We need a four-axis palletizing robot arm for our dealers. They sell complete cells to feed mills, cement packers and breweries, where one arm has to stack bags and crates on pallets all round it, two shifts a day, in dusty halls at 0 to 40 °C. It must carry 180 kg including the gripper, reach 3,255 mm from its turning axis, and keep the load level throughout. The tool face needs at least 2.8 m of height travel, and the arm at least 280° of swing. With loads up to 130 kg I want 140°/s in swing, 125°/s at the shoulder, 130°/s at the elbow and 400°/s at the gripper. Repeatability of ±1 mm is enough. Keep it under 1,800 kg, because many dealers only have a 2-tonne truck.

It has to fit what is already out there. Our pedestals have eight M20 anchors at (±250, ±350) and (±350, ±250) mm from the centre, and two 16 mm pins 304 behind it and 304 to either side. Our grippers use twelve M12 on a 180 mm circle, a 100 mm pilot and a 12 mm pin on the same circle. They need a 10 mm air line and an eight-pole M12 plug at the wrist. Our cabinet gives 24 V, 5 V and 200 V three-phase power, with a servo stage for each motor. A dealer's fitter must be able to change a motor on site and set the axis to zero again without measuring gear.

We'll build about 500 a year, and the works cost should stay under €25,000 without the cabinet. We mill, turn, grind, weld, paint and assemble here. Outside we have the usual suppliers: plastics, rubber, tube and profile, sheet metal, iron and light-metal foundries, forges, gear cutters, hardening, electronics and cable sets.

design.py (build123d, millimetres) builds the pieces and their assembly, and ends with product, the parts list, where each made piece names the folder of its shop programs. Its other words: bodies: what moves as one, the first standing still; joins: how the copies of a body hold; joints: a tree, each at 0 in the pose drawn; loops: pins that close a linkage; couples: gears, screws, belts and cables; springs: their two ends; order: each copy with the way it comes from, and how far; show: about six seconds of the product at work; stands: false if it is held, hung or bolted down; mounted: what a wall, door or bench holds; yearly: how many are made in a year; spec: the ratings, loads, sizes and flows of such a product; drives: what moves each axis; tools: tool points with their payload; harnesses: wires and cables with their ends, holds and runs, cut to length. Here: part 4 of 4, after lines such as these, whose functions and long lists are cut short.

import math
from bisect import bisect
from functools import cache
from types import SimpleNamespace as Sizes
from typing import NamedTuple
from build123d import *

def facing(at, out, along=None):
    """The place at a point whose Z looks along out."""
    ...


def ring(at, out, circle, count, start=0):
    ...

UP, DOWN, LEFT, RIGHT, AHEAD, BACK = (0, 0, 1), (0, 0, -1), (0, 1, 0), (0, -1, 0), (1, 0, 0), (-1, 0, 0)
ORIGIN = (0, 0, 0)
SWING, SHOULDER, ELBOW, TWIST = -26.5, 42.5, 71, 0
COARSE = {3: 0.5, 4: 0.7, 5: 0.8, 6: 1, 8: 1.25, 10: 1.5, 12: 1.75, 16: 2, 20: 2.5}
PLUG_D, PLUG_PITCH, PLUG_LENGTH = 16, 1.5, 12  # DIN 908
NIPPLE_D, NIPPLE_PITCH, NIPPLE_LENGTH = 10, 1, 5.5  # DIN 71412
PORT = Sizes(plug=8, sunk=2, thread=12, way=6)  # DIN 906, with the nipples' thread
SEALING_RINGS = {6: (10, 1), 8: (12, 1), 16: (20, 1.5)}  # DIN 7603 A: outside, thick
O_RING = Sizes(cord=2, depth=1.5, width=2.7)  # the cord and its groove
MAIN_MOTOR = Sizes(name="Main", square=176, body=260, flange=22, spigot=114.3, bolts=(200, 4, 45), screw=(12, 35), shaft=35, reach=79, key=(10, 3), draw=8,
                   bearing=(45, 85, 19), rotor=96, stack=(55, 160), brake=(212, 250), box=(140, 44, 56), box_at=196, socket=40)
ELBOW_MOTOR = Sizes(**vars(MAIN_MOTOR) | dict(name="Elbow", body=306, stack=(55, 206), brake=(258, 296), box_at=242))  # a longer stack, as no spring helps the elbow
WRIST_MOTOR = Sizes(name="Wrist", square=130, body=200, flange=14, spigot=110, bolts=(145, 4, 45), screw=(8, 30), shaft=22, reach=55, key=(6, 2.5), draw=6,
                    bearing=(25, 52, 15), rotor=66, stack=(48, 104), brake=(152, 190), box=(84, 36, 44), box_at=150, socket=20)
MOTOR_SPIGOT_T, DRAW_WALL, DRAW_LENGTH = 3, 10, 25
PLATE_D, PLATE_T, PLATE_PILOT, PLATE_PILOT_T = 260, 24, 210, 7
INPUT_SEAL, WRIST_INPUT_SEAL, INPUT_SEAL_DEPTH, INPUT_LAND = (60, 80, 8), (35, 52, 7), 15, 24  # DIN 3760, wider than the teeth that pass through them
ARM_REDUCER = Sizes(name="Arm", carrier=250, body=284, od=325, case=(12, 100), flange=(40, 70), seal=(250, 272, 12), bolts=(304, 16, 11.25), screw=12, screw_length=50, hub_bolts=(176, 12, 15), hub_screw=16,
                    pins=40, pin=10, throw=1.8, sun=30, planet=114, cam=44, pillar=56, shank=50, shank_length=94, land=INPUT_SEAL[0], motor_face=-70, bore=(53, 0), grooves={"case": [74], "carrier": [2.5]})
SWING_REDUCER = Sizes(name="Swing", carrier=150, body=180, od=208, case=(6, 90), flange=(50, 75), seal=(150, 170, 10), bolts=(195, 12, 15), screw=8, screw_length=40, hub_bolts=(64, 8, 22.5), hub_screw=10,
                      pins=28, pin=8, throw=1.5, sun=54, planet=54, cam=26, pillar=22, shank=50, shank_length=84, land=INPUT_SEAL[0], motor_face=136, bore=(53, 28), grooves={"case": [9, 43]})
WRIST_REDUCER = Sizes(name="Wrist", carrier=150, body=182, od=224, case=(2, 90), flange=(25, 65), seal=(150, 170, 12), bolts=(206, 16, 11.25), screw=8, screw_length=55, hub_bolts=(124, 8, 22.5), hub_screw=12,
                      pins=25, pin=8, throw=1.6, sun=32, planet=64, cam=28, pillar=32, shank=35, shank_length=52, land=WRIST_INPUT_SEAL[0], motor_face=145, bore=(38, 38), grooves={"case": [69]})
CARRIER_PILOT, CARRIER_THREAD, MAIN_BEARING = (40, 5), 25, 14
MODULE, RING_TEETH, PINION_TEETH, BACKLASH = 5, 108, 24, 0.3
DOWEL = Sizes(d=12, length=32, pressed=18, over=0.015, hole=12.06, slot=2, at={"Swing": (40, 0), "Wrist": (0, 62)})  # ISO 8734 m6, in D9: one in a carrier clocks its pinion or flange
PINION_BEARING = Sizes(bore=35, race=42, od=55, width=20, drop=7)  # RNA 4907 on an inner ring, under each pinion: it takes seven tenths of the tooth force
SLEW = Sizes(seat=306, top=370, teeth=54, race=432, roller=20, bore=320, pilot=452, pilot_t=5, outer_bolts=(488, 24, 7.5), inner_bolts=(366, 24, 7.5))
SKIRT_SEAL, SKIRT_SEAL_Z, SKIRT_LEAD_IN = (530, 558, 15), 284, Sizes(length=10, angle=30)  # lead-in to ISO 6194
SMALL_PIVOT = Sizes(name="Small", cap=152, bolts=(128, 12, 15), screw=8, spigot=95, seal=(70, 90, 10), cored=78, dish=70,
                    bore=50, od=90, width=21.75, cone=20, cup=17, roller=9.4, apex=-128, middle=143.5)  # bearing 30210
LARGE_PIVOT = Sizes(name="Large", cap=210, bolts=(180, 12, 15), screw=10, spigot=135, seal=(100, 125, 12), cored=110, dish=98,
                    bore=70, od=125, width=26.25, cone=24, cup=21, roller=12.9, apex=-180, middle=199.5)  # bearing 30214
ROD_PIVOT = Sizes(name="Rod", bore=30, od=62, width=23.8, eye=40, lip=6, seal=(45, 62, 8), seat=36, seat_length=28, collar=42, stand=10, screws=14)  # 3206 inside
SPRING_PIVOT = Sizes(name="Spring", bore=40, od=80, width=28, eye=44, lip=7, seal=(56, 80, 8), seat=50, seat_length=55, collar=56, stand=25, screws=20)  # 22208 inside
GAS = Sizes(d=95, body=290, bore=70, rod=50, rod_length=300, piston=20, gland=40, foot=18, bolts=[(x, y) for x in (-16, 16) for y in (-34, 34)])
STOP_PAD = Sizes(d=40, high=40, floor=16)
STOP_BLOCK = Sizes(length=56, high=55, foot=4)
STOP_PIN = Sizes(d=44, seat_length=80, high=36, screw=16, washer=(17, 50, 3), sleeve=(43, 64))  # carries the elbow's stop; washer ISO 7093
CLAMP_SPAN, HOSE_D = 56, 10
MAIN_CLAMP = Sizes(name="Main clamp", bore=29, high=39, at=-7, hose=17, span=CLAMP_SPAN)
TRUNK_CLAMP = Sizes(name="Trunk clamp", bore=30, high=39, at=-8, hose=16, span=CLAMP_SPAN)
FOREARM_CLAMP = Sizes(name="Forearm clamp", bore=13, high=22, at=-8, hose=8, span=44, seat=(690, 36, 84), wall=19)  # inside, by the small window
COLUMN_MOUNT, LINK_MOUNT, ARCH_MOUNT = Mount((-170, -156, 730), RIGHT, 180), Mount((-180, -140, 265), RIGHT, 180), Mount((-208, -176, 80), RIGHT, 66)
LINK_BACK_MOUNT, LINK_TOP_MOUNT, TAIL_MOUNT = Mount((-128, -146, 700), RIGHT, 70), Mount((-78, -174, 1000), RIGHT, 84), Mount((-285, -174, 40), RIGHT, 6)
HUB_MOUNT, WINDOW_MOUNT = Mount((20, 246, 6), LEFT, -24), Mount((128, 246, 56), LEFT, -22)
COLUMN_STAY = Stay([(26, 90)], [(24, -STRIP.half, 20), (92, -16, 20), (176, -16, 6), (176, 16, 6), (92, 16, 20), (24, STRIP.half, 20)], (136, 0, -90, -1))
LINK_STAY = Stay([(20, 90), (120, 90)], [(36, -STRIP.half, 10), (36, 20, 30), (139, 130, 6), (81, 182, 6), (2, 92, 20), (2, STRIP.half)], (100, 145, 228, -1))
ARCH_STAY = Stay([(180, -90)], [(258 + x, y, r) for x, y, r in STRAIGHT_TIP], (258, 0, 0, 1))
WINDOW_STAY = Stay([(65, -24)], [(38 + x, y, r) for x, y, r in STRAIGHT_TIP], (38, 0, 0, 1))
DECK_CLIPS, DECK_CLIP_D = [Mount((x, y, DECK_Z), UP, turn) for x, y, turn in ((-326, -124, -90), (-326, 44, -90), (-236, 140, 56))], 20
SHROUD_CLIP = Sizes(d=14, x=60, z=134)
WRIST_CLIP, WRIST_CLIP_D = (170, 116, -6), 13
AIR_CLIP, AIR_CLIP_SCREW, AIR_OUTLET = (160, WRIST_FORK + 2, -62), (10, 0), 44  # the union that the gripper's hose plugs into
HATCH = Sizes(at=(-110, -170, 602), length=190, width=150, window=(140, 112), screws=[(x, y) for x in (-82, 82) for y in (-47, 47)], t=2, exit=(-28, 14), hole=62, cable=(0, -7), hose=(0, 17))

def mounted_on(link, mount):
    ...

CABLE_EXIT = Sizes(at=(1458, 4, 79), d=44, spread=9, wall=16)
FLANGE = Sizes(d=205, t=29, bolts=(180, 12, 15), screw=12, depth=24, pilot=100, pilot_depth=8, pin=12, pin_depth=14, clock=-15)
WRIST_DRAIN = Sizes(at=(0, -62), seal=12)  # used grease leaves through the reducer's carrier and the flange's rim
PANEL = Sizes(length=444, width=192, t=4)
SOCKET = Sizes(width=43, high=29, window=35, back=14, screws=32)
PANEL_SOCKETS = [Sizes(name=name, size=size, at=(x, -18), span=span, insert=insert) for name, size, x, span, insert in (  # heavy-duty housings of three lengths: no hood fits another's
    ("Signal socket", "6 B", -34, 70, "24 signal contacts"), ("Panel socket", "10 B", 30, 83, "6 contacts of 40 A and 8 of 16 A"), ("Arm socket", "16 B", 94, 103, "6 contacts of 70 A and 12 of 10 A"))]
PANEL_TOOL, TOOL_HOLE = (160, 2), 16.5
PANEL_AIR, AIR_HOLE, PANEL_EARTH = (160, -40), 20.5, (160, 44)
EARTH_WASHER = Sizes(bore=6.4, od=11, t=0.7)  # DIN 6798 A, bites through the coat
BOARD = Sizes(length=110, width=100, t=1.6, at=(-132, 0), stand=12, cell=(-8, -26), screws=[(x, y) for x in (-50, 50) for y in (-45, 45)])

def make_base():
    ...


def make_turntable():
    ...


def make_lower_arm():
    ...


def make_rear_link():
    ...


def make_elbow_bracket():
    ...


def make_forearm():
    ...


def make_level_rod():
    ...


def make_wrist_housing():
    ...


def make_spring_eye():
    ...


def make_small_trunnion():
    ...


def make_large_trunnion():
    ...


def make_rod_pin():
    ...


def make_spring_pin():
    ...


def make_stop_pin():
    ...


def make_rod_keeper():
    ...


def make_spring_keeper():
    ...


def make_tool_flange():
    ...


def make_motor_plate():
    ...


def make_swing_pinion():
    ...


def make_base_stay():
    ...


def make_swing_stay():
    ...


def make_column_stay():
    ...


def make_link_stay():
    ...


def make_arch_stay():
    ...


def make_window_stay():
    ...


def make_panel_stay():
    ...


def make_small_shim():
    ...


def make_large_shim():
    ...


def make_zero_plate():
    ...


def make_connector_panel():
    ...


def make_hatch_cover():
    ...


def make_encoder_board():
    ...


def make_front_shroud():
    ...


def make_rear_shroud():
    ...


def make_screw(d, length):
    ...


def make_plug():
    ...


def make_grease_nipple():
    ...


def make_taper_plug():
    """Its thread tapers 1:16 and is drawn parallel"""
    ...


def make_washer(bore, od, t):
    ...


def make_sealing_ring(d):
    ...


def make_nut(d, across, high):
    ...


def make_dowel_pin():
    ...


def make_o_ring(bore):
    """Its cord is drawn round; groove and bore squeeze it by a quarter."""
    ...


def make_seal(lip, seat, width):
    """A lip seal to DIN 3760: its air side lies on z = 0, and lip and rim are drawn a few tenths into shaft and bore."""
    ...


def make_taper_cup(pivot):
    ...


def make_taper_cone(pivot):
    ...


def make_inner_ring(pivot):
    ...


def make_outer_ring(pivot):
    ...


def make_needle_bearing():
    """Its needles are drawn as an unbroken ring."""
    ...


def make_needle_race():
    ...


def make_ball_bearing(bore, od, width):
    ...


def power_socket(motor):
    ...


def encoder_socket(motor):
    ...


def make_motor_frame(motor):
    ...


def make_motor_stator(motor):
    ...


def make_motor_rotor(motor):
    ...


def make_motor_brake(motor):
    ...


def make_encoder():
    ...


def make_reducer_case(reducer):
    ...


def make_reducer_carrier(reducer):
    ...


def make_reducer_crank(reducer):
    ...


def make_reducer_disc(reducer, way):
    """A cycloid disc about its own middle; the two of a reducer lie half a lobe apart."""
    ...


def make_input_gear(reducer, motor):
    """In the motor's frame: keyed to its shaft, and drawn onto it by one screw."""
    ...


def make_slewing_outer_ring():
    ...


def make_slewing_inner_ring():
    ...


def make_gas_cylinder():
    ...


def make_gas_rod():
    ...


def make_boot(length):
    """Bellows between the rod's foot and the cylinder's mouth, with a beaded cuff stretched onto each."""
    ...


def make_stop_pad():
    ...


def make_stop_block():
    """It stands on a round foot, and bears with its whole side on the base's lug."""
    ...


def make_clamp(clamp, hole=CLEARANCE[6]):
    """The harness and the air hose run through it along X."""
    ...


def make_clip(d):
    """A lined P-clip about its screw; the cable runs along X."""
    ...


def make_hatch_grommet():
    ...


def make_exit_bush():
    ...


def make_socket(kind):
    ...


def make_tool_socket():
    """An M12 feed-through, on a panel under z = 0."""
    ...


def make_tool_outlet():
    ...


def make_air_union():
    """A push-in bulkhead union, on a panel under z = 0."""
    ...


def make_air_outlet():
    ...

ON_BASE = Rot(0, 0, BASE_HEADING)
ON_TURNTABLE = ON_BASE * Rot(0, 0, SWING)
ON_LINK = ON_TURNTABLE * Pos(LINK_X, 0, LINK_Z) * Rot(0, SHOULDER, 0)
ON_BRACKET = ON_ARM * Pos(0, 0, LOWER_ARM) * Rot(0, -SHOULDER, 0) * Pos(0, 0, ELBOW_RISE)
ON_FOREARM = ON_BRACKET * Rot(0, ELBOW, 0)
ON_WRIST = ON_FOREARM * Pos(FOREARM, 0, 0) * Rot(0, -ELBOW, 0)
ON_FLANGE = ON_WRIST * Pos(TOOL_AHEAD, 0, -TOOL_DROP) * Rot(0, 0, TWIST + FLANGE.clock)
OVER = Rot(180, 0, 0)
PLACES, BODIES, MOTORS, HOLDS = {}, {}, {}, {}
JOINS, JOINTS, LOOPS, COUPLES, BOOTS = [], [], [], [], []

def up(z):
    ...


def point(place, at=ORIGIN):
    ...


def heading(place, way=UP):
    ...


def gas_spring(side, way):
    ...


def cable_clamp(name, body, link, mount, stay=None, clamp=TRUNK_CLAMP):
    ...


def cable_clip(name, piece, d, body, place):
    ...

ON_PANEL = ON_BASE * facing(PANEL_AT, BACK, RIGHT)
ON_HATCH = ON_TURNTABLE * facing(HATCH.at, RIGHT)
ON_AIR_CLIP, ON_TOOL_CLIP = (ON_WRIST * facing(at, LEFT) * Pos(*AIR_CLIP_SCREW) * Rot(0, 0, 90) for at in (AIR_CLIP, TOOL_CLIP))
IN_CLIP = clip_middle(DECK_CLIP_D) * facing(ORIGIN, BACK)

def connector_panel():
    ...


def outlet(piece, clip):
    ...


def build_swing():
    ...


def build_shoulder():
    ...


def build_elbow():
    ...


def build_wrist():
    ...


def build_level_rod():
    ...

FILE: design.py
def build_cable_way():
    return [*cable_clamp("column", "turntable", ON_TURNTABLE, COLUMN_MOUNT, COLUMN_STAY), *cable_clamp("link", "rear link", ON_LINK, LINK_MOUNT, LINK_STAY),
            *cable_clamp("link back", "rear link", ON_LINK, LINK_BACK_MOUNT), *cable_clamp("link top", "rear link", ON_LINK, LINK_TOP_MOUNT),
            *cable_clamp("tail", "elbow bracket", ON_BRACKET, TAIL_MOUNT), *cable_clamp("arch", "elbow bracket", ON_BRACKET, ARCH_MOUNT, ARCH_STAY),
            *cable_clamp("hub", "forearm", ON_FOREARM, HUB_MOUNT), *cable_clamp("window", "forearm", ON_FOREARM, WINDOW_MOUNT, WINDOW_STAY),
            *[step for k, clip in enumerate(DECK_CLIPS, 1) for step in cable_clip(f"deck {k}", "Deck clip", DECK_CLIP_D, "turntable", mounted_on(ON_TURNTABLE, clip))],
            *cable_clip("wrist", "Wrist clip", WRIST_CLIP_D, "wrist", ON_WRIST * Pos(*WRIST_CLIP) * Rot(0, 0, 180)),
            *outlet("Air outlet", ON_AIR_CLIP), *outlet("Tool outlet", ON_TOOL_CLIP), *connector_panel()]


# The works fit the gas springs uncharged, and lay the harness in its clamps before these are screwed shut
ORDER = [*build_swing(), *build_shoulder(), *build_elbow(), *build_wrist(), *build_level_rod(), *gas_spring("left", 1), *gas_spring("right", -1), *build_cable_way()]
BOOT_LENGTH = math.dist(BOOTS[0]["from"][1], BOOTS[0]["to"][1])


# ---- Parts list ----
WHITE, BLACK, AMBER = "#e6eee0 paint", "black paint", "#d9c98c plastic"
ALLOY, BEARING_STEEL, SHEET, STRIP_STEEL = "alloy steel 42CrMo4", "bearing steel 100Cr6", "mild steel S235", "structural steel S355"
STAINLESS = "stainless steel 304"


def made(material, finish, *names):
    return {name: {"folder": name.lower().replace(" ", "_"), "material": material, "finish": finish} for name in names}


def bought(name, material, finish, grams, threads=None):
    return {"bought": name, "material": material, "finish": finish, "grams": grams, **({"threads": threads} if threads else {})}


def threads(where, d, length, pitch=0, male=False):
    """Threads that run along Z from these points."""
    return [{"male": male, "d": d, "pitch": pitch or COARSE[d], "from": [x, y, z], "to": [x, y, z + length]} for x, y, z in where]


def motor_parts(kind, rating, grams):
    parts = {"frame": ("aluminium A380", BLACK), "stator": ("electrical steel M270-35A", "copper"), "rotor": ("steel C45", "ground steel"), "brake": (SHEET, "zinc steel"),
             "bearing": (BEARING_STEEL, "ground steel"), "encoder": ("PBT-GF30", "black plastic")}
    draw = {"rotor": threads([(0, 0, -kind.reach)], kind.draw, DRAW_LENGTH - DRAW_WALL + 3)}
    return {f"{kind.name} motor {part}": bought(f"AC servo motor 200 V {rating}, to 3500 rpm, with 24 V spring brake and multi-turn absolute encoder", *stuff, mass, draw.get(part))
            for (part, stuff), mass in zip(parts.items(), grams)}


def reducer_parts(kind, rating, grams):
    name = f"two-stage cycloidal reducer {kind.od} mm, {1 + kind.pins * kind.planet / kind.sun:g}:1, {rating}"
    hub = {"carrier": threads(ring(ORIGIN, UP, *kind.hub_bolts), kind.hub_screw, CARRIER_THREAD)}
    stuff = {"seal": ("rubber FKM", "black rubber"), "case": (ALLOY, WHITE if kind is WRIST_REDUCER else "blackened steel")}
    return {f"{kind.name} reducer {part}": bought(name, *stuff.get(part, (BEARING_STEEL, "ground steel")), mass, hub.get(part))
            for part, mass in zip(("case", "carrier", "seal", "bearing", "crank", "disc A", "disc B", "input gear"), grams)}


def bearing_parts(pivot, name, **grams):
    return {f"{pivot.name} bearing {part.replace('_', ' ')}": bought(f"{name}, {pivot.bore} x {pivot.od} x {pivot.width}", BEARING_STEEL, "ground steel", mass) for part, mass in grams.items()}


def shaft_seal(size, grams, compound="nbr", material="rubber"):
    return bought("rotary shaft seal {} x {} x {}, type A, {}".format(*size, compound), material, "black rubber", grams)


SLEWING = f"crossed roller slewing bearing {SLEW.bore} x {MODULE * (RING_TEETH + 2)}, outer gear {RING_TEETH} teeth module {MODULE}"
GAS_SPRING, GAS_THREADS = f"nitrogen gas spring {GAS.rod}/{GAS.d}, stroke 160, 15000 N", threads([(x, y, 0) for x, y in GAS.bolts], 10, GAS.foot - 2)
AIR_UNION = f"push-in bulkhead union M20x1, {HOSE_D} mm tube, 10 bar"
PIECES = {
    **made("cast iron", WHITE, "Base"),
    **made("ductile iron", WHITE, "Turntable", "Lower arm", "Rear link", "Elbow bracket", "Spring eye"),
    **made("aluminium A356", WHITE, "Forearm", "Level rod", "Wrist housing"),  # the foundry delivers them in T6, at 165 MPa yield or more
    **made(ALLOY, WHITE, "Small trunnion", "Large trunnion", "Rod keeper", "Spring keeper", "Rod pin", "Spring pin", "Stop pin"),
    **made("steel C45", WHITE, "Tool flange"),
    **made("steel C45", "blackened steel", "Motor plate"),
    **made(ALLOY, "steel", "Swing pinion"),
    **made(STRIP_STEEL, WHITE, "Base stay", "Swing stay", "Column stay", "Link stay", "Arch stay", "Window stay", "Panel stay"),
    **made(SHEET, WHITE, "Hatch cover"),
    **made(STAINLESS, "stainless steel", "Small shim", "Large shim", "Zero plate"),
    **made(SHEET, BLACK, "Connector panel"),
    **made("PC-ABS V0", "black plastic", "Front shroud", "Rear shroud"),
    **made("FR4", "green", "Encoder board"),
    **motor_parts(MAIN_MOTOR, "5.5 kW 35 N m 42 A, 100 N m peak", (7600, 9800, 6200, 2600, 400, 350)),
    **motor_parts(ELBOW_MOTOR, "7.5 kW 48 N m 55 A, 119 N m peak", (8600, 13500, 8600, 2600, 400, 350)),
    **motor_parts(WRIST_MOTOR, "1.5 kW 7.2 N m, 21.5 N m peak", (3000, 3000, 1700, 1100, 130, 350)),
    **reducer_parts(ARM_REDUCER, "4900 N m, 12250 N m peak", (9200, 22200, 130, 750, 1300, 3600, 3500, 1270)),
    **reducer_parts(SWING_REDUCER, "1000 N m, 2500 N m peak, tilting moment 2700 N m", (4100, 7000, 70, 410, 300, 1150, 1150, 850)),
    **reducer_parts(WRIST_REDUCER, "780 N m, 1950 N m peak", (6900, 7200, 80, 410, 420, 1100, 1100, 300)),
    "Slewing outer ring": bought(SLEWING, ALLOY, "steel", 30100),
    "Slewing inner ring": bought(SLEWING, ALLOY, "steel", 30000),
    **bearing_parts(SMALL_PIVOT, "taper roller bearing 30210", cup=178, cone=362),
    **bearing_parts(LARGE_PIVOT, "taper roller bearing 30214", cup=412, cone=838),
    **bearing_parts(ROD_PIVOT, "sealed double row angular contact ball bearing 3206", outer_ring=150, inner_ring=140),
    **bearing_parts(SPRING_PIVOT, "sealed spherical roller bearing 22208", outer_ring=280, inner_ring=290),
    "Skirt seal": bought("steel-cased external lip seal {} x {} x {}, nbr".format(*SKIRT_SEAL), "rubber", "black rubber", 480),  # the lip seals' steel cases are drawn as part of their rubber
    "Input seal": shaft_seal(INPUT_SEAL, 37, "FKM", "rubber FKM"), "Wrist input seal": shaft_seal(WRIST_INPUT_SEAL, 18, "FKM", "rubber FKM"),  # their lips run at the motors' speed
    "Small pivot seal": shaft_seal(SMALL_PIVOT.seal, 55), "Large pivot seal": shaft_seal(LARGE_PIVOT.seal, 110),
    "Rod eye seal": shaft_seal(ROD_PIVOT.seal, 25), "Spring eye seal": shaft_seal(SPRING_PIVOT.seal, 40),
    **{f"{seat} O-ring": bought(f"O-ring {bore - 2 * O_RING.cord} x {O_RING.cord}, FKM", "rubber FKM", "black rubber", round(bore / 55, 1)) for seat, bore in (
        ("Drain", WRIST_DRAIN.seal), ("Plate", PLATE_PILOT), ("Arm case", ARM_REDUCER.body), ("Arm carrier", ARM_REDUCER.carrier), ("Swing case", SWING_REDUCER.body), ("Wrist case", WRIST_REDUCER.body))},
    **{f"Sealing ring {d}": bought(f"flat sealing ring DIN 7603 {d} x {od} x {t}, copper, for M{d}", "copper, annealed", "copper", round((od * od - d * d) * t / 150, 1)) for d, (od, t) in SEALING_RINGS.items()},
    "Needle bearing": bought("needle roller bearing RNA 4907, {race} x {od} x {width}".format(**vars(PINION_BEARING)), BEARING_STEEL, "ground steel", 115),
    "Needle race": bought("hardened inner ring IR {bore} x {race} x {width}".format(**vars(PINION_BEARING)), BEARING_STEEL, "ground steel", 65),
    "Dowel pin": bought(f"hardened dowel pin {DOWEL.d} m6 x {DOWEL.length}, steel, ISO 8734", "hardened steel, 60 HRC", "ground steel", 35),
    "Gas spring cylinder": bought(GAS_SPRING, "steel C45", BLACK, 9100, GAS_THREADS),
    "Gas spring rod": bought(GAS_SPRING, "steel C45", "chrome", 5600, GAS_THREADS),
    "Spring boot": bought(f"rubber bellows {GAS.d} x 220, vented, with two band clamps", "rubber CR", "black rubber", 195),
    "Stop pad": bought(f"urethane stop {STOP_PAD.d} x {STOP_PAD.high}, with a steel collar for M8", "TPU", AMBER, 55),
    "Stop block": bought(f"urethane stop {STOP_BLOCK.length} x {STOP_PAD.d} x {STOP_BLOCK.high}, with a steel collar for M8", "TPU", AMBER, 135),
    "Stop sleeve": bought("urethane sleeve {} x {} x {}".format(*STOP_PIN.sleeve, STOP_PIN.high), "TPU", AMBER, 76),
    "Stop washer": bought("large washer ISO 7093 M16, steel", SHEET, "zinc steel", 41),
    "Screw plug": bought("screw plug DIN908 M16x1.5, steel, hexagon socket 8", SHEET, "zinc steel", 22, threads([ORIGIN], PLUG_D, -PLUG_LENGTH, PLUG_PITCH, True)),
    "Taper plug": bought("taper screw plug DIN906 M10x1, steel, hexagon socket 5", SHEET, WHITE, 4, threads([ORIGIN], NIPPLE_D, -PORT.plug, NIPPLE_PITCH, True)),
    "Grease nipple": bought("grease nipple M10x1, DIN 71412 A, straight", SHEET, "zinc steel", 6, threads([ORIGIN], NIPPLE_D, -NIPPLE_LENGTH, NIPPLE_PITCH, True)),
    **{clamp.name: bought(f"twin cable clamp {clamp.bore} and {HOSE_D} mm, hinged", "PA6", "white plastic", 55) for clamp in (MAIN_CLAMP, TRUNK_CLAMP)},
    FOREARM_CLAMP.name: bought(f"twin cable clamp {FOREARM_CLAMP.bore} and {HOSE_D} mm, hinged, with M6 inserts", "PA6", "white plastic", 35,
                               threads([(0, way * FOREARM_CLAMP.span / 2, 0) for way in (1, -1)], 6, FOREARM_CLAMP.high)),
    **{name: bought(f"cushioned steel cable clip {d} mm, M6", SHEET, "zinc steel", 12) for name, d in (("Deck clip", DECK_CLIP_D), ("Shroud clip", SHROUD_CLIP.d), ("Wrist clip", WRIST_CLIP_D))},
    "Hatch grommet": bought(f"slit rubber grommet for a {HATCH.hole} mm hole, {HATCH.t} mm panel, two ways", "rubber", "black rubber", 60),
    "Exit bush": bought(f"slit cable grommet {CABLE_EXIT.d} mm, two ways", "rubber", "black rubber", 70),
    **{socket.name: bought(f"heavy-duty connector, bulkhead housing size {socket.size} with modular crimp insert, {socket.insert}", "aluminium A380", "grey paint", 3 * socket.span) for socket in PANEL_SOCKETS},
    "Tool socket": bought("M12 panel feed-through, 8 poles, M16x1.5", "brass", "nickel", 30, threads([ORIGIN], 16, -12, 1.5, True)),
    "Socket nut": bought("lock nut M16x1.5", "brass", "nickel", 4, threads([ORIGIN], 16, 5, 1.5)),
    "Tool outlet": bought("M12 coupler, 8 poles, 24 V 2 A", "PBT-GF30", "black plastic", 18),
    "Nut M6": {"bought": "ISO4032 M6"},
    "Air union": bought(AIR_UNION, "brass", "nickel", 85, threads([ORIGIN], 20, -18, 1, True)),
    "Air outlet": bought(f"push-in straight union, {HOSE_D} mm tube, 10 bar", "PBT-GF30", "black plastic", 16),
    "Earth lock washer": bought("serrated lock washer DIN 6798 A 6.4", "spring steel", "zinc steel", 0.4),
    "Earth nut": {"bought": "ISO4032 M6"},
    "Union nut": bought("lock nut M20x1", "brass", "nickel", 9, threads([ORIGIN], 20, 6, 1)),
    "Board standoff": bought(f"hexagon standoff M3 x {BOARD.stand}, female-female, 5.5 across flats, brass", "brass", "brass", 2, threads([ORIGIN], 3, BOARD.stand)),
    **{name: {"bought": name.replace("Screw", "ISO4762")} for name in PLACES if name.startswith("Screw M")}}  # class 12.9, tightened by torque and set with thread locker


def drive(joint, motor_name, rated, peak, speed):
    return {"joint": joint, "by": MOTORS[motor_name].by, "rated": rated, "peak": peak, "speed": speed, "brake": True}


def move(seconds, swing, shoulder, elbow, twist):
    return {"move": {"swing": swing - SWING, "shoulder": shoulder - SHOULDER, "elbow": elbow - ELBOW, "twist": twist - TWIST}, "seconds": seconds}


# ---- Wiring ----
# The controller's cabinet holds the servo stages, the brake relays and the stop circuit, which cuts the drives and drops the brakes.
# U, V, W: 200 V from one servo stage for each motor; the swing's from the 10 B socket, the others from the 16 B socket.
# Rated / peak / effective over a cycle with 180 kg: swing 42 / 120 / 22 A each and shoulder 42 / 120 / 28 A, on 10 mm2; elbow 55 / 135 / 40 A, on 16 mm2; wrist 7 / 22 / 5 A, on 1 mm2.
# The servo stages trip at what the bundled PTFE wires bear: 32 A on 10 mm2, 43 A on 16 mm2.
# PE: the motors' earth cores meet in one crimped splice, which 16 mm2 ties to the panel's stud and to the leading earth terminal of each power socket.
# Brakes: 24 V, 1.1 A each, at the wrist 0.5 A; the same sockets.
# Encoders: 5 V, 0.15 A each, and one data pair each, from the 6 B socket through the encoder board, whose 3.6 V cell keeps their counts.
# FG: each encoder's screen goes through the board to the controller's, and by the board's brass standoffs to the earthed panel.
# Gripper: 24 V, 2 A, three valve lines and three sensor lines, from the M12 socket on the panel to the coupler on the wrist.
AXES = {"right pinion": ("M1", "swing supply"), "left pinion": ("M2", "swing supply"), "shoulder": ("M3", "arm supply"), "elbow": ("M4", "arm supply"), "twist": ("M5", "arm supply")}
POWER_CONTACTS, SMALL_CONTACT = 6, 2.5  # a power socket's first pins take the main motors' phases; the mm2 that its other contacts take
EARTH_PINS = {"swing supply": 15, "arm supply": 19}  # its last pin is its frame's earth terminal
ON_EXIT = ON_FOREARM * Pos(*CABLE_EXIT.at) * Rot(0, -90, 0)
HOLDS["exit"] = Sizes(by="Exit bush-1", cable=ON_EXIT * Pos(0, CABLE_EXIT.spread), hose=ON_EXIT * Pos(0, -CABLE_EXIT.spread))
HOLDS["grommet"] = Sizes(by="Hatch grommet-1", **{line: ON_HATCH * Pos(*HATCH.exit, HATCH.t) * Pos(*vars(HATCH)[line]) * Rot(0, -90, 0) for line in ("cable", "hose")})


def plug(copy, kind, place):
    return {"on": copy, "by": kind, "at": point(place), "out": heading(place)}


def socket_back(socket, pins):
    back = ON_PANEL * Pos(*socket.at, PANEL.t - SOCKET.back) * OVER
    return {**plug(f"{socket.name}-1", "ferrule", back), "keyed": f"housing size {socket.size}",
            "pins": {str(n + 1): point(back, (10 * (n % 3 - 1), 10 * (n // 3 - (pins - 1) // 3 / 2), 0)) for n in range(pins)}}


def held(line):
    return {name: {"by": hold.by, "at": point(vars(hold)[line]), "along": heading(vars(hold)[line], AHEAD)} for name, hold in HOLDS.items() if line in vars(hold)}


def fork(link, at, along):
    return {"at": point(link, at), "along": heading(link, along)}


def led(link, *points):
    return [point(link, at) for at in points]


def covered(cover, *via):
    return {"via": list(via), "cover": cover}


def main_harness():
    ends = {"swing supply": socket_back(PANEL_SOCKETS[1], EARTH_PINS["swing supply"]), "arm supply": socket_back(PANEL_SOCKETS[2], EARTH_PINS["arm supply"]),
            "earth splice": {"by": "splice", **fork(ON_BASE, (-385, -75, 140), (1, 0.5, -0.2))},
            "earth": {**plug("Earth lock washer-1", "ring M6", ON_PANEL * facing((*PANEL_EARTH, -EARTH_WASHER.t), BACK)), "row": heading(ON_PANEL, DOWN)}}
    wires, cables = [["PE", f"{end}.{pin}", "earth splice.1", "16 mm2 flex PTFE green-yellow"] for end, pin in (*EARTH_PINS.items(), ("earth", 1))], []
    power = {supply: list(range(1, POWER_CONTACTS + 1)) for supply in EARTH_PINS}
    small = {supply: list(range(POWER_CONTACTS + 1, pin)) for supply, pin in EARTH_PINS.items()}
    for k, (joint, (tag, supply)) in enumerate(AXES.items(), 1):
        servo = MOTORS[joint]
        housing, size, amps, brake = {"shoulder": ("M40 6", 10, 28, 1.1), "elbow": ("M40 6", 16, 40, 1.1), "twist": ("M17 6", 1, 7, 0.5)}.get(joint, ("M40 6", 10, 22, 1.1))
        ends |= {f"{tag} power": plug(servo.frame, housing, servo.place * power_socket(servo.kind)), f"{tag} encoder": plug(servo.encoder, "M12 8", servo.place * encoder_socket(servo.kind)),
                 f"J{k}": {"board": "Encoder board-1", "ref": f"J{k}", "keyed": "numbered sleeves"}}
        cores = [(f"{tag}_U", size, "red", amps), (f"{tag}_V", size, "white", amps), (f"{tag}_W", size, "black", amps), ("PE", size, "green-yellow", 0), (f"{tag}_BK+", 0.5, "orange", brake), (f"{tag}_BK-", 0.5, "blue", brake)]
        for pin, (net, mm2, colour, load) in enumerate(cores, 1):
            start = "earth splice.1" if net == "PE" else f"{supply}.{(small if mm2 <= SMALL_CONTACT else power)[supply].pop(0)}"
            wires.append([net, start, f"{tag} power.{pin}", f"{mm2} mm2 flex PTFE 600 V {colour}", load])
        signals = [("+5V", "red 0.25 mm2", 0.15), ("GND", "black 0.25 mm2", 0.15), ("VBAT", "orange", 0.001), ("GND", "brown", 0.001), (f"{tag}_DA", "blue", 0.02), (f"{tag}_DB", "white", 0.02), ("FG", "green", 0)]  # the last is the screen's drain wire
        cables.append({"kind": "6x0.14 screened robot cable, twisted pairs", "d": 5, "from": f"J{k}", "to": f"{tag} encoder", "cores": [[net, str(pin), str(pin), *rest] for pin, (net, *rest) in enumerate(signals, 1)]})
    ends |= {"tool socket": plug("Tool socket-1", "M12 8", ON_PANEL * Pos(*PANEL_TOOL, PANEL.t - 24) * OVER), "tool outlet": plug("Tool outlet-1", "M12 8", ON_TOOL_CLIP * IN_CLIP * up(AIR_OUTLET / 2)) | {"keyed": "pins, where the encoder's plug has sockets"}}
    lines = [("+24V", "brown", 2), ("0V", "blue", 2), *[(f"VALVE{k}", colour, 0.3) for k, colour in enumerate(("white", "green", "yellow"), 1)], *[(f"SENSOR{k}", colour, 0.02) for k, colour in enumerate(("grey", "pink", "red"), 1)]]
    cables.append({"kind": "8x0.5 robot cable", "d": 6.8, "from": "tool socket", "to": "tool outlet", "cores": [[net, str(pin), str(pin), *rest] for pin, (net, *rest) in enumerate(lines, 1)]})
    forks = {"signals": fork(ON_BASE, (-310, 70, 110), (1, -0.6, 0.2)), "supplies": fork(ON_BASE, (-300, -40, 115), (1, 0.4, 0.3)), "loop": fork(ON_BASE, (-60, -180, 70), (1, 0, -0.4)),
             "hatch": fork(ON_TURNTABLE, (-165, -228, 606), (-0.7, -0.7, -0.1)), "M1": fork(ON_TURNTABLE, (150, -442, 634), (1, 0, 0)), "M2": fork(ON_TURNTABLE, (-235, 225, 520), (0, 0.7, 1)),
             "M3": fork(ON_TURNTABLE, (170, 225, 600), (1, 0.1, -0.6)), "M4": fork(ON_BRACKET, (-245, -200, 38), (1, -0.3, 0.3)), "M5": fork(ON_WRIST, (250, 140, 30), (1, 0.9, 0.6))}
    runs = [*[[f"J{k}", 165, "signals"] for k in range(1, 6)], ["swing supply", 135, "supplies"], ["arm supply", 145, "supplies"], ["earth", 115, "earth splice"], ["earth splice", 100, "supplies"], ["tool socket", 160, "supplies"],
            covered("ties", "signals", 155, "panel"), covered("ties", "supplies", 125, "panel"),
            covered("ties", "panel", 270, "loop"), covered("braid", "loop", 265, *led(ON_BASE, (-5, -90, 40)), "base"),  # this loop lets the panel out, to change its cell
            ["base", 640, "swing"],  # on the swing axis the wires lie loose and greased, so that each twists by itself
            covered("braid", "swing", 415, *led(ON_TURNTABLE, (-70, 10, 760), (-135, -30, 660)), "grommet", 66, "hatch"),
            covered("sleeve", "hatch", 350, *led(ON_TURNTABLE, (-185, -370, 615)), "right rear shroud", 122, "right front shroud", 53, "M1"), ["M1", 150, "M1 power"], ["M1", 205, "M1 encoder"],
            covered("sleeve", "hatch", 240, "deck 1", 175, "deck 2", 130, "deck 3", 95, "M2"), ["M2", 330, "M2 power"], ["M2", 395, "M2 encoder"],
            covered("sleeve", "M2", 195, "left rear shroud", 122, "left front shroud", 160, "M3"), ["M3", 235, "M3 power"], ["M3", 190, "M3 encoder"],
            covered("conduit 22", "hatch", 180, "column", 560, "link", 680, *led(ON_LINK, (-220, -290, 280), (-230, -195, 480)), "link back", 310, "link top", 475, "tail", 41, "M4"),
            ["M4", 205, "M4 power"], ["M4", 325, "M4 encoder"],
            covered("conduit 22", "M4", 580, *led(ON_BRACKET, (-165, -205, 200), (-116, -80, 285)), "arch", 640, *led(ON_BRACKET, (-110, 300, 210)), "hub", 242, "window"),
            covered("sleeve", "window", 535, *led(ON_FOREARM, (350, 160, 110)), "forearm", 845, *led(ON_FOREARM, (1380, 14, 5)), "exit", 460, "wrist", 100, "M5"),
            ["M5", 150, "M5 power"], ["M5", 195, "M5 encoder"], ["M5", 175, "tool outlet"]]
    return {"name": "Main harness", "ends": ends, "holds": held("cable") | forks, "runs": [covered("sleeve", *run) if isinstance(run, list) and run[-1].endswith("power") else run for run in runs], "wires": wires, "cables": cables}


def signal_lead():
    nets = [("+5V_IN", "red", 0.75), ("GND", "black", 0.75), *[(f"{tag}_{line}", colour, 0.02) for tag, _ in AXES.values() for line, colour in (("DA", "blue"), ("DB", "white"))], ("FG", "green", 0)]
    return {"name": "Signal lead", "ends": {"socket": socket_back(PANEL_SOCKETS[0], len(nets)), "J6": {"board": "Encoder board-1", "ref": "J6"}}, "runs": [covered("twisted", "socket", 115, "J6")],
            "wires": [[net, f"socket.{pin}", f"J6.{pin}", f"AWG24 {colour}", amps] for pin, (net, colour, amps) in enumerate(nets, 1)]}


def air_line():
    ends = {"inlet": plug("Air union-1", "fitting", ON_PANEL * Pos(*PANEL_AIR, PANEL.t - 24) * OVER), "outlet": plug("Air outlet-1", "fitting", ON_AIR_CLIP * IN_CLIP * up(AIR_OUTLET / 2))}
    runs = [["inlet", 325, "panel"], ["panel", 260, "loop"], covered("spiral", "loop", 255, *led(ON_BASE, (-5, 95, 45)), "base"),  # wrapped where it may lie on the pedestal, and in the forearm
            ["base", 680, "swing", 365, *led(ON_TURNTABLE, (-60, -30, 760), (-125, -70, 670)), "grommet", 210, "column", 460, "link", 712, *led(ON_LINK, (-243, -290, 275), (-253, -195, 485)),
             "link back", 308, "link top", 440, "tail", 580, *led(ON_BRACKET, (-190, -205, 200), (-138, -80, 295)), "arch", 540, *led(ON_BRACKET, (-130, 300, 220)), "hub", 245, "window"],
            covered("white spiral", "window", 525, *led(ON_FOREARM, (350, 160, 90)), "forearm", 840, *led(ON_FOREARM, (1370, -5, 5)), "exit"),
            ["exit", 495, *led(ON_WRIST, (130, 30, 170), (150, 130, 110)), "outlet"]]
    return {"name": "Air line", "ends": ends, "holds": held("hose") | {"loop": fork(ON_BASE, (-60, 180, 70), (1, 0, -0.4))}, "runs": runs,
            "cables": [{"kind": "white PU hose 10x6.5", "d": HOSE_D, "from": "inlet", "to": "outlet"}]}


def copies_of(name, piece):
    return [place * piece for place in PLACES[name]]


if __name__ == "__main__":
    assembly = Compound(children=[
        *copies_of("Base", make_base()),  # Base
        *copies_of("Stop pad", make_stop_pad()),  # Stop pad
        *copies_of("Stop block", make_stop_block()),  # Stop block
        *copies_of("Zero plate", make_zero_plate()),  # Zero plate
        *copies_of("Skirt seal", make_seal(SKIRT_SEAL[1], SKIRT_SEAL[0], SKIRT_SEAL[2])),  # Skirt seal
        *copies_of("Slewing outer ring", make_slewing_outer_ring()),  # Slewing outer ring
        *copies_of("Slewing inner ring", make_slewing_inner_ring()),  # Slewing inner ring
        *copies_of("Turntable", make_turntable()),  # Turntable
        *copies_of("Taper plug", make_taper_plug()),  # Taper plug
        *copies_of("Swing stay", make_swing_stay()),  # Swing stay
        *copies_of("Main clamp", make_clamp(MAIN_CLAMP)),  # Main clamp
        *copies_of("Large bearing cup", make_taper_cup(LARGE_PIVOT)),  # Large bearing cup
        *copies_of("Large bearing cone", make_taper_cone(LARGE_PIVOT)),  # Large bearing cone
        *copies_of("Large pivot seal", make_seal(*LARGE_PIVOT.seal)),  # Large pivot seal
        *copies_of("Hatch cover", make_hatch_cover()),  # Hatch cover
        *copies_of("Hatch grommet", make_hatch_grommet()),  # Hatch grommet
        *copies_of("Base stay", make_base_stay()),  # Base stay
        *copies_of("Swing reducer case", make_reducer_case(SWING_REDUCER)),  # Swing reducer case
        *copies_of("Swing reducer carrier", make_reducer_carrier(SWING_REDUCER)),  # Swing reducer carrier
        *copies_of("Swing reducer seal", make_seal(*SWING_REDUCER.seal)),  # Swing reducer seal
        *copies_of("Swing reducer bearing", make_ball_bearing(*SWING_REDUCER.seal[:2], MAIN_BEARING)),  # Swing reducer bearing
        *copies_of("Swing reducer crank", make_reducer_crank(SWING_REDUCER)),  # Swing reducer crank
        *copies_of("Swing reducer disc A", make_reducer_disc(SWING_REDUCER, 1)),  # Swing reducer disc A
        *copies_of("Swing reducer disc B", make_reducer_disc(SWING_REDUCER, -1)),  # Swing reducer disc B

        *copies_of("Swing case O-ring", make_o_ring(SWING_REDUCER.body)),  # Swing case O-ring
        *copies_of("Dowel pin", make_dowel_pin()),  # Dowel pin
        *copies_of("Swing pinion", make_swing_pinion()),  # Swing pinion
        *copies_of("Needle race", make_needle_race()),  # Needle race
        *copies_of("Needle bearing", make_needle_bearing()),  # Needle bearing
        *copies_of("Motor plate", make_motor_plate()),  # Motor plate
        *copies_of("Plate O-ring", make_o_ring(PLATE_PILOT)),  # Plate O-ring
        *copies_of("Input seal", make_seal(*INPUT_SEAL)),  # Input seal
        *copies_of("Grease nipple", make_grease_nipple()),  # Grease nipple
        *copies_of("Lower arm", make_lower_arm()),  # Lower arm
        *copies_of("Sealing ring 16", make_sealing_ring(16)),  # Sealing ring 16
        *copies_of("Screw plug", make_plug()),  # Screw plug
        *copies_of("Arm reducer case", make_reducer_case(ARM_REDUCER)),  # Arm reducer case
        *copies_of("Arm reducer carrier", make_reducer_carrier(ARM_REDUCER)),  # Arm reducer carrier
        *copies_of("Arm reducer seal", make_seal(*ARM_REDUCER.seal)),  # Arm reducer seal
        *copies_of("Arm reducer bearing", make_ball_bearing(*ARM_REDUCER.seal[:2], MAIN_BEARING)),  # Arm reducer bearing
        *copies_of("Arm reducer crank", make_reducer_crank(ARM_REDUCER)),  # Arm reducer crank
        *copies_of("Arm reducer disc A", make_reducer_disc(ARM_REDUCER, 1)),  # Arm reducer disc A
        *copies_of("Arm reducer disc B", make_reducer_disc(ARM_REDUCER, -1)),  # Arm reducer disc B
        *copies_of("Arm case O-ring", make_o_ring(ARM_REDUCER.body)),  # Arm case O-ring
        *copies_of("Arm carrier O-ring", make_o_ring(ARM_REDUCER.carrier)),  # Arm carrier O-ring
        *copies_of("Main motor frame", make_motor_frame(MAIN_MOTOR)),  # Main motor frame
        *copies_of("Main motor stator", make_motor_stator(MAIN_MOTOR)),  # Main motor stator
        *copies_of("Main motor rotor", make_motor_rotor(MAIN_MOTOR)),  # Main motor rotor
        *copies_of("Main motor brake", make_motor_brake(MAIN_MOTOR)),  # Main motor brake
        *copies_of("Main motor bearing", make_ball_bearing(*MAIN_MOTOR.bearing)),  # Main motor bearing
        *copies_of("Main motor encoder", make_encoder()),  # Main motor encoder
        *copies_of("Arm reducer input gear", make_input_gear(ARM_REDUCER, MAIN_MOTOR)),  # Arm reducer input gear
        *copies_of("Sealing ring 8", make_sealing_ring(8)),  # Sealing ring 8
        *copies_of("Front shroud", make_front_shroud()),  # Front shroud
        *copies_of("Rear shroud", make_rear_shroud()),  # Rear shroud
        *copies_of("Shroud clip", make_clip(SHROUD_CLIP.d)),  # Shroud clip
        *copies_of("Nut M6", make_nut(6, 10, 5.2)),  # Nut M6
        *copies_of("Swing reducer input gear", make_input_gear(SWING_REDUCER, MAIN_MOTOR)),  # Swing reducer input gear
        *copies_of("Rear link", make_rear_link()),  # Rear link
        *copies_of("Large trunnion", make_large_trunnion()),  # Large trunnion
        *copies_of("Large shim", make_large_shim()),  # Large shim
        *copies_of("Elbow bracket", make_elbow_bracket()),  # Elbow bracket
        *copies_of("Small bearing cup", make_taper_cup(SMALL_PIVOT)),  # Small bearing cup
        *copies_of("Small bearing cone", make_taper_cone(SMALL_PIVOT)),  # Small bearing cone
        *copies_of("Small pivot seal", make_seal(*SMALL_PIVOT.seal)),  # Small pivot seal
        *copies_of("Rod pin", make_rod_pin()),  # Rod pin
        *copies_of("Rod keeper", make_rod_keeper()),  # Rod keeper
        *copies_of("Small trunnion", make_small_trunnion()),  # Small trunnion
        *copies_of("Small shim", make_small_shim()),  # Small shim
        *copies_of("Forearm", make_forearm()),  # Forearm
        *copies_of("Stop pin", make_stop_pin()),  # Stop pin
        *copies_of("Stop sleeve", make_washer(*STOP_PIN.sleeve, STOP_PIN.high)),  # Stop sleeve
        *copies_of("Stop washer", make_washer(*STOP_PIN.washer)),  # Stop washer
        *copies_of("Exit bush", make_exit_bush()),  # Exit bush
        *copies_of("Forearm clamp", make_clamp(FOREARM_CLAMP, 6)),  # Forearm clamp
        *copies_of("Elbow motor frame", make_motor_frame(ELBOW_MOTOR)),  # Elbow motor frame
        *copies_of("Elbow motor stator", make_motor_stator(ELBOW_MOTOR)),  # Elbow motor stator
        *copies_of("Elbow motor rotor", make_motor_rotor(ELBOW_MOTOR)),  # Elbow motor rotor
        *copies_of("Elbow motor brake", make_motor_brake(ELBOW_MOTOR)),  # Elbow motor brake
        *copies_of("Elbow motor bearing", make_ball_bearing(*ELBOW_MOTOR.bearing)),  # Elbow motor bearing
        *copies_of("Elbow motor encoder", make_encoder()),  # Elbow motor encoder
        *copies_of("Wrist housing", make_wrist_housing()),  # Wrist housing
        *copies_of("Wrist input seal", make_seal(*WRIST_INPUT_SEAL)),  # Wrist input seal
        *copies_of("Wrist reducer case", make_reducer_case(WRIST_REDUCER)),  # Wrist reducer case
        *copies_of("Wrist reducer carrier", make_reducer_carrier(WRIST_REDUCER)),  # Wrist reducer carrier
        *copies_of("Wrist reducer seal", make_seal(*WRIST_REDUCER.seal)),  # Wrist reducer seal
        *copies_of("Wrist reducer bearing", make_ball_bearing(*WRIST_REDUCER.seal[:2], MAIN_BEARING)),  # Wrist reducer bearing
        *copies_of("Wrist reducer crank", make_reducer_crank(WRIST_REDUCER)),  # Wrist reducer crank
        *copies_of("Wrist reducer disc A", make_reducer_disc(WRIST_REDUCER, 1)),  # Wrist reducer disc A
        *copies_of("Wrist reducer disc B", make_reducer_disc(WRIST_REDUCER, -1)),  # Wrist reducer disc B
        *copies_of("Wrist case O-ring", make_o_ring(WRIST_REDUCER.body)),  # Wrist case O-ring
        *copies_of("Tool flange", make_tool_flange()),  # Tool flange
        *copies_of("Drain O-ring", make_o_ring(WRIST_DRAIN.seal)),  # Drain O-ring
        *copies_of("Wrist motor frame", make_motor_frame(WRIST_MOTOR)),  # Wrist motor frame
        *copies_of("Wrist motor stator", make_motor_stator(WRIST_MOTOR)),  # Wrist motor stator
        *copies_of("Wrist motor rotor", make_motor_rotor(WRIST_MOTOR)),  # Wrist motor rotor
        *copies_of("Wrist motor brake", make_motor_brake(WRIST_MOTOR)),  # Wrist motor brake
        *copies_of("Wrist motor bearing", make_ball_bearing(*WRIST_MOTOR.bearing)),  # Wrist motor bearing
        *copies_of("Wrist motor encoder", make_encoder()),  # Wrist motor encoder
        *copies_of("Wrist reducer input gear", make_input_gear(WRIST_REDUCER, WRIST_MOTOR)),  # Wrist reducer input gear
        *copies_of("Sealing ring 6", make_sealing_ring(6)),  # Sealing ring 6
        *copies_of("Level rod", make_level_rod()),  # Level rod
        *copies_of("Rod bearing outer ring", make_outer_ring(ROD_PIVOT)),  # Rod bearing outer ring
        *copies_of("Rod bearing inner ring", make_inner_ring(ROD_PIVOT)),  # Rod bearing inner ring
        *copies_of("Rod eye seal", make_seal(*ROD_PIVOT.seal)),  # Rod eye seal
        *copies_of("Gas spring rod", make_gas_rod()),  # Gas spring rod
        *copies_of("Gas spring cylinder", make_gas_cylinder()),  # Gas spring cylinder
        *copies_of("Spring boot", make_boot(BOOT_LENGTH)),  # Spring boot
        *copies_of("Spring pin", make_spring_pin()),  # Spring pin
        *copies_of("Spring eye", make_spring_eye()),  # Spring eye
        *copies_of("Spring bearing outer ring", make_outer_ring(SPRING_PIVOT)),  # Spring bearing outer ring
        *copies_of("Spring bearing inner ring", make_inner_ring(SPRING_PIVOT)),  # Spring bearing inner ring
        *copies_of("Spring eye seal", make_seal(*SPRING_PIVOT.seal)),  # Spring eye seal
        *copies_of("Spring keeper", make_spring_keeper()),  # Spring keeper
        *copies_of("Column stay", make_column_stay()),  # Column stay
        *copies_of("Trunk clamp", make_clamp(TRUNK_CLAMP)),  # Trunk clamp
        *copies_of("Link stay", make_link_stay()),  # Link stay
        *copies_of("Arch stay", make_arch_stay()),  # Arch stay
        *copies_of("Window stay", make_window_stay()),  # Window stay
        *copies_of("Deck clip", make_clip(DECK_CLIP_D)),  # Deck clip
        *copies_of("Wrist clip", make_clip(WRIST_CLIP_D)),  # Wrist clip
        *copies_of("Air outlet", make_air_outlet()),  # Air outlet
        *copies_of("Tool outlet", make_tool_outlet()),  # Tool outlet
        *copies_of("Connector panel", make_connector_panel()),  # Connector panel
        *copies_of("Panel stay", make_panel_stay()),  # Panel stay
        *copies_of("Signal socket", make_socket(PANEL_SOCKETS[0])),  # Signal socket
        *copies_of("Panel socket", make_socket(PANEL_SOCKETS[1])),  # Panel socket
        *copies_of("Arm socket", make_socket(PANEL_SOCKETS[2])),  # Arm socket
        *copies_of("Tool socket", make_tool_socket()),  # Tool socket
        *copies_of("Socket nut", make_nut(16, 19, 5)),  # Socket nut
        *copies_of("Air union", make_air_union()),  # Air union
        *copies_of("Union nut", make_nut(20, 24, 6)),  # Union nut
        *copies_of("Earth lock washer", make_washer(EARTH_WASHER.bore, EARTH_WASHER.od, EARTH_WASHER.t)),  # Earth lock washer
        *copies_of("Earth nut", make_nut(6, 10, 5.2)),  # Earth nut
        *copies_of("Board standoff", make_nut(3, 5.5, BOARD.stand)),  # Board standoff
        *copies_of("Encoder board", make_encoder_board()),  # Encoder board
        *copies_of("Screw M3x8", make_screw(3, 8)),  # Screw M3x8
        *copies_of("Screw M4x8", make_screw(4, 8)),  # Screw M4x8
        *copies_of("Screw M5x10", make_screw(5, 10)),  # Screw M5x10
        *copies_of("Screw M6x12", make_screw(6, 12)),  # Screw M6x12
        *copies_of("Screw M6x16", make_screw(6, 16)),  # Screw M6x16
        *copies_of("Screw M6x25", make_screw(6, 25)),  # Screw M6x25
        *copies_of("Screw M6x30", make_screw(6, 30)),  # Screw M6x30
        *copies_of("Screw M6x45", make_screw(6, 45)),  # Screw M6x45
        *copies_of("Screw M6x50", make_screw(6, 50)),  # Screw M6x50
        *copies_of("Screw M8x25", make_screw(8, 25)),  # Screw M8x25
        *copies_of("Screw M8x30", make_screw(8, 30)),  # Screw M8x30
        *copies_of("Screw M8x40", make_screw(8, 40)),  # Screw M8x40
        *copies_of("Screw M8x55", make_screw(8, 55)),  # Screw M8x55
        *copies_of("Screw M10x25", make_screw(10, 25)),  # Screw M10x25
        *copies_of("Screw M10x30", make_screw(10, 30)),  # Screw M10x30
        *copies_of("Screw M10x65", make_screw(10, 65)),  # Screw M10x65
        *copies_of("Screw M12x35", make_screw(12, 35)),  # Screw M12x35
        *copies_of("Screw M12x40", make_screw(12, 40)),  # Screw M12x40
        *copies_of("Screw M12x50", make_screw(12, 50)),  # Screw M12x50
        *copies_of("Screw M12x60", make_screw(12, 60)),  # Screw M12x60
        *copies_of("Screw M12x65", make_screw(12, 65)),  # Screw M12x65
        *copies_of("Screw M12x80", make_screw(12, 80)),  # Screw M12x80
        *copies_of("Screw M16x25", make_screw(16, 25)),  # Screw M16x25
        *copies_of("Screw M16x45", make_screw(16, 45)),  # Screw M16x45
    ])

product = {
    "name": "Four-axis palletizing robot",
    "yearly": 500,
    "pieces": PIECES,
    "bodies": BODIES,
    "joins": JOINS,
    "joints": JOINTS,
    "loops": LOOPS,
    "couples": COUPLES,
    "springs": BOOTS,  # the boots only stretch; each gas spring is a slide, and pushes with 15 kN upright and 25 kN fully forward
    # The top speeds hold for loads up to 130 kg.
    "drives": [drive("swing", "right pinion", 6800, 14000, 140),  # 2 x 35 N m x 130.5 x 0.75: both motors drive, braced against the backlash, and one is named
               drive("shoulder", "shoulder", 4250, 12000, 125),  # 35 N m x 152 x 0.8; the gas springs leave it 2,700 N m to hold at most
               drive("elbow", "elbow", 4900, 12000, 130),  # the reducer's rating; the motor gives 48 N m x 152 x 0.8, and holds the full load level with 69% of it
               drive("twist", "twist", 280, 850, 400)],  # 7.2 N m x 51 x 0.8
    "tools": [{"on": "Tool flange-1", "at": point(ON_FLANGE), "payload_kg": 180}],
    "harnesses": [main_harness(), signal_lead(), air_line()],
    "order": ORDER,
    # One cycle: up from the conveyor, over to the top of the pallet, down, up and back.
    "show": [move(1.1, SWING, 0, 25, 0), move(1.7, 135, 20, -8, 180), move(0.7, 135, 36, 22, 180), move(0.6, 135, -12, 5, 180), move(1.4, SWING, 0, 25, 0), move(0.9, SWING, SHOULDER, ELBOW, TWIST)],
    "stands": False,
    "mounted": ["Base-1"],  # by the cell's eight M20 anchors
    "spec": {"grams": 1600000, "mates": [["Tool flange-1", f"PCD {FLANGE.bolts[0]}"]], "loads": [{"on": "Tool flange-1", "newtons": 1770, "way": [0, 0, -1], "at": point(ON_FLANGE)}]}}
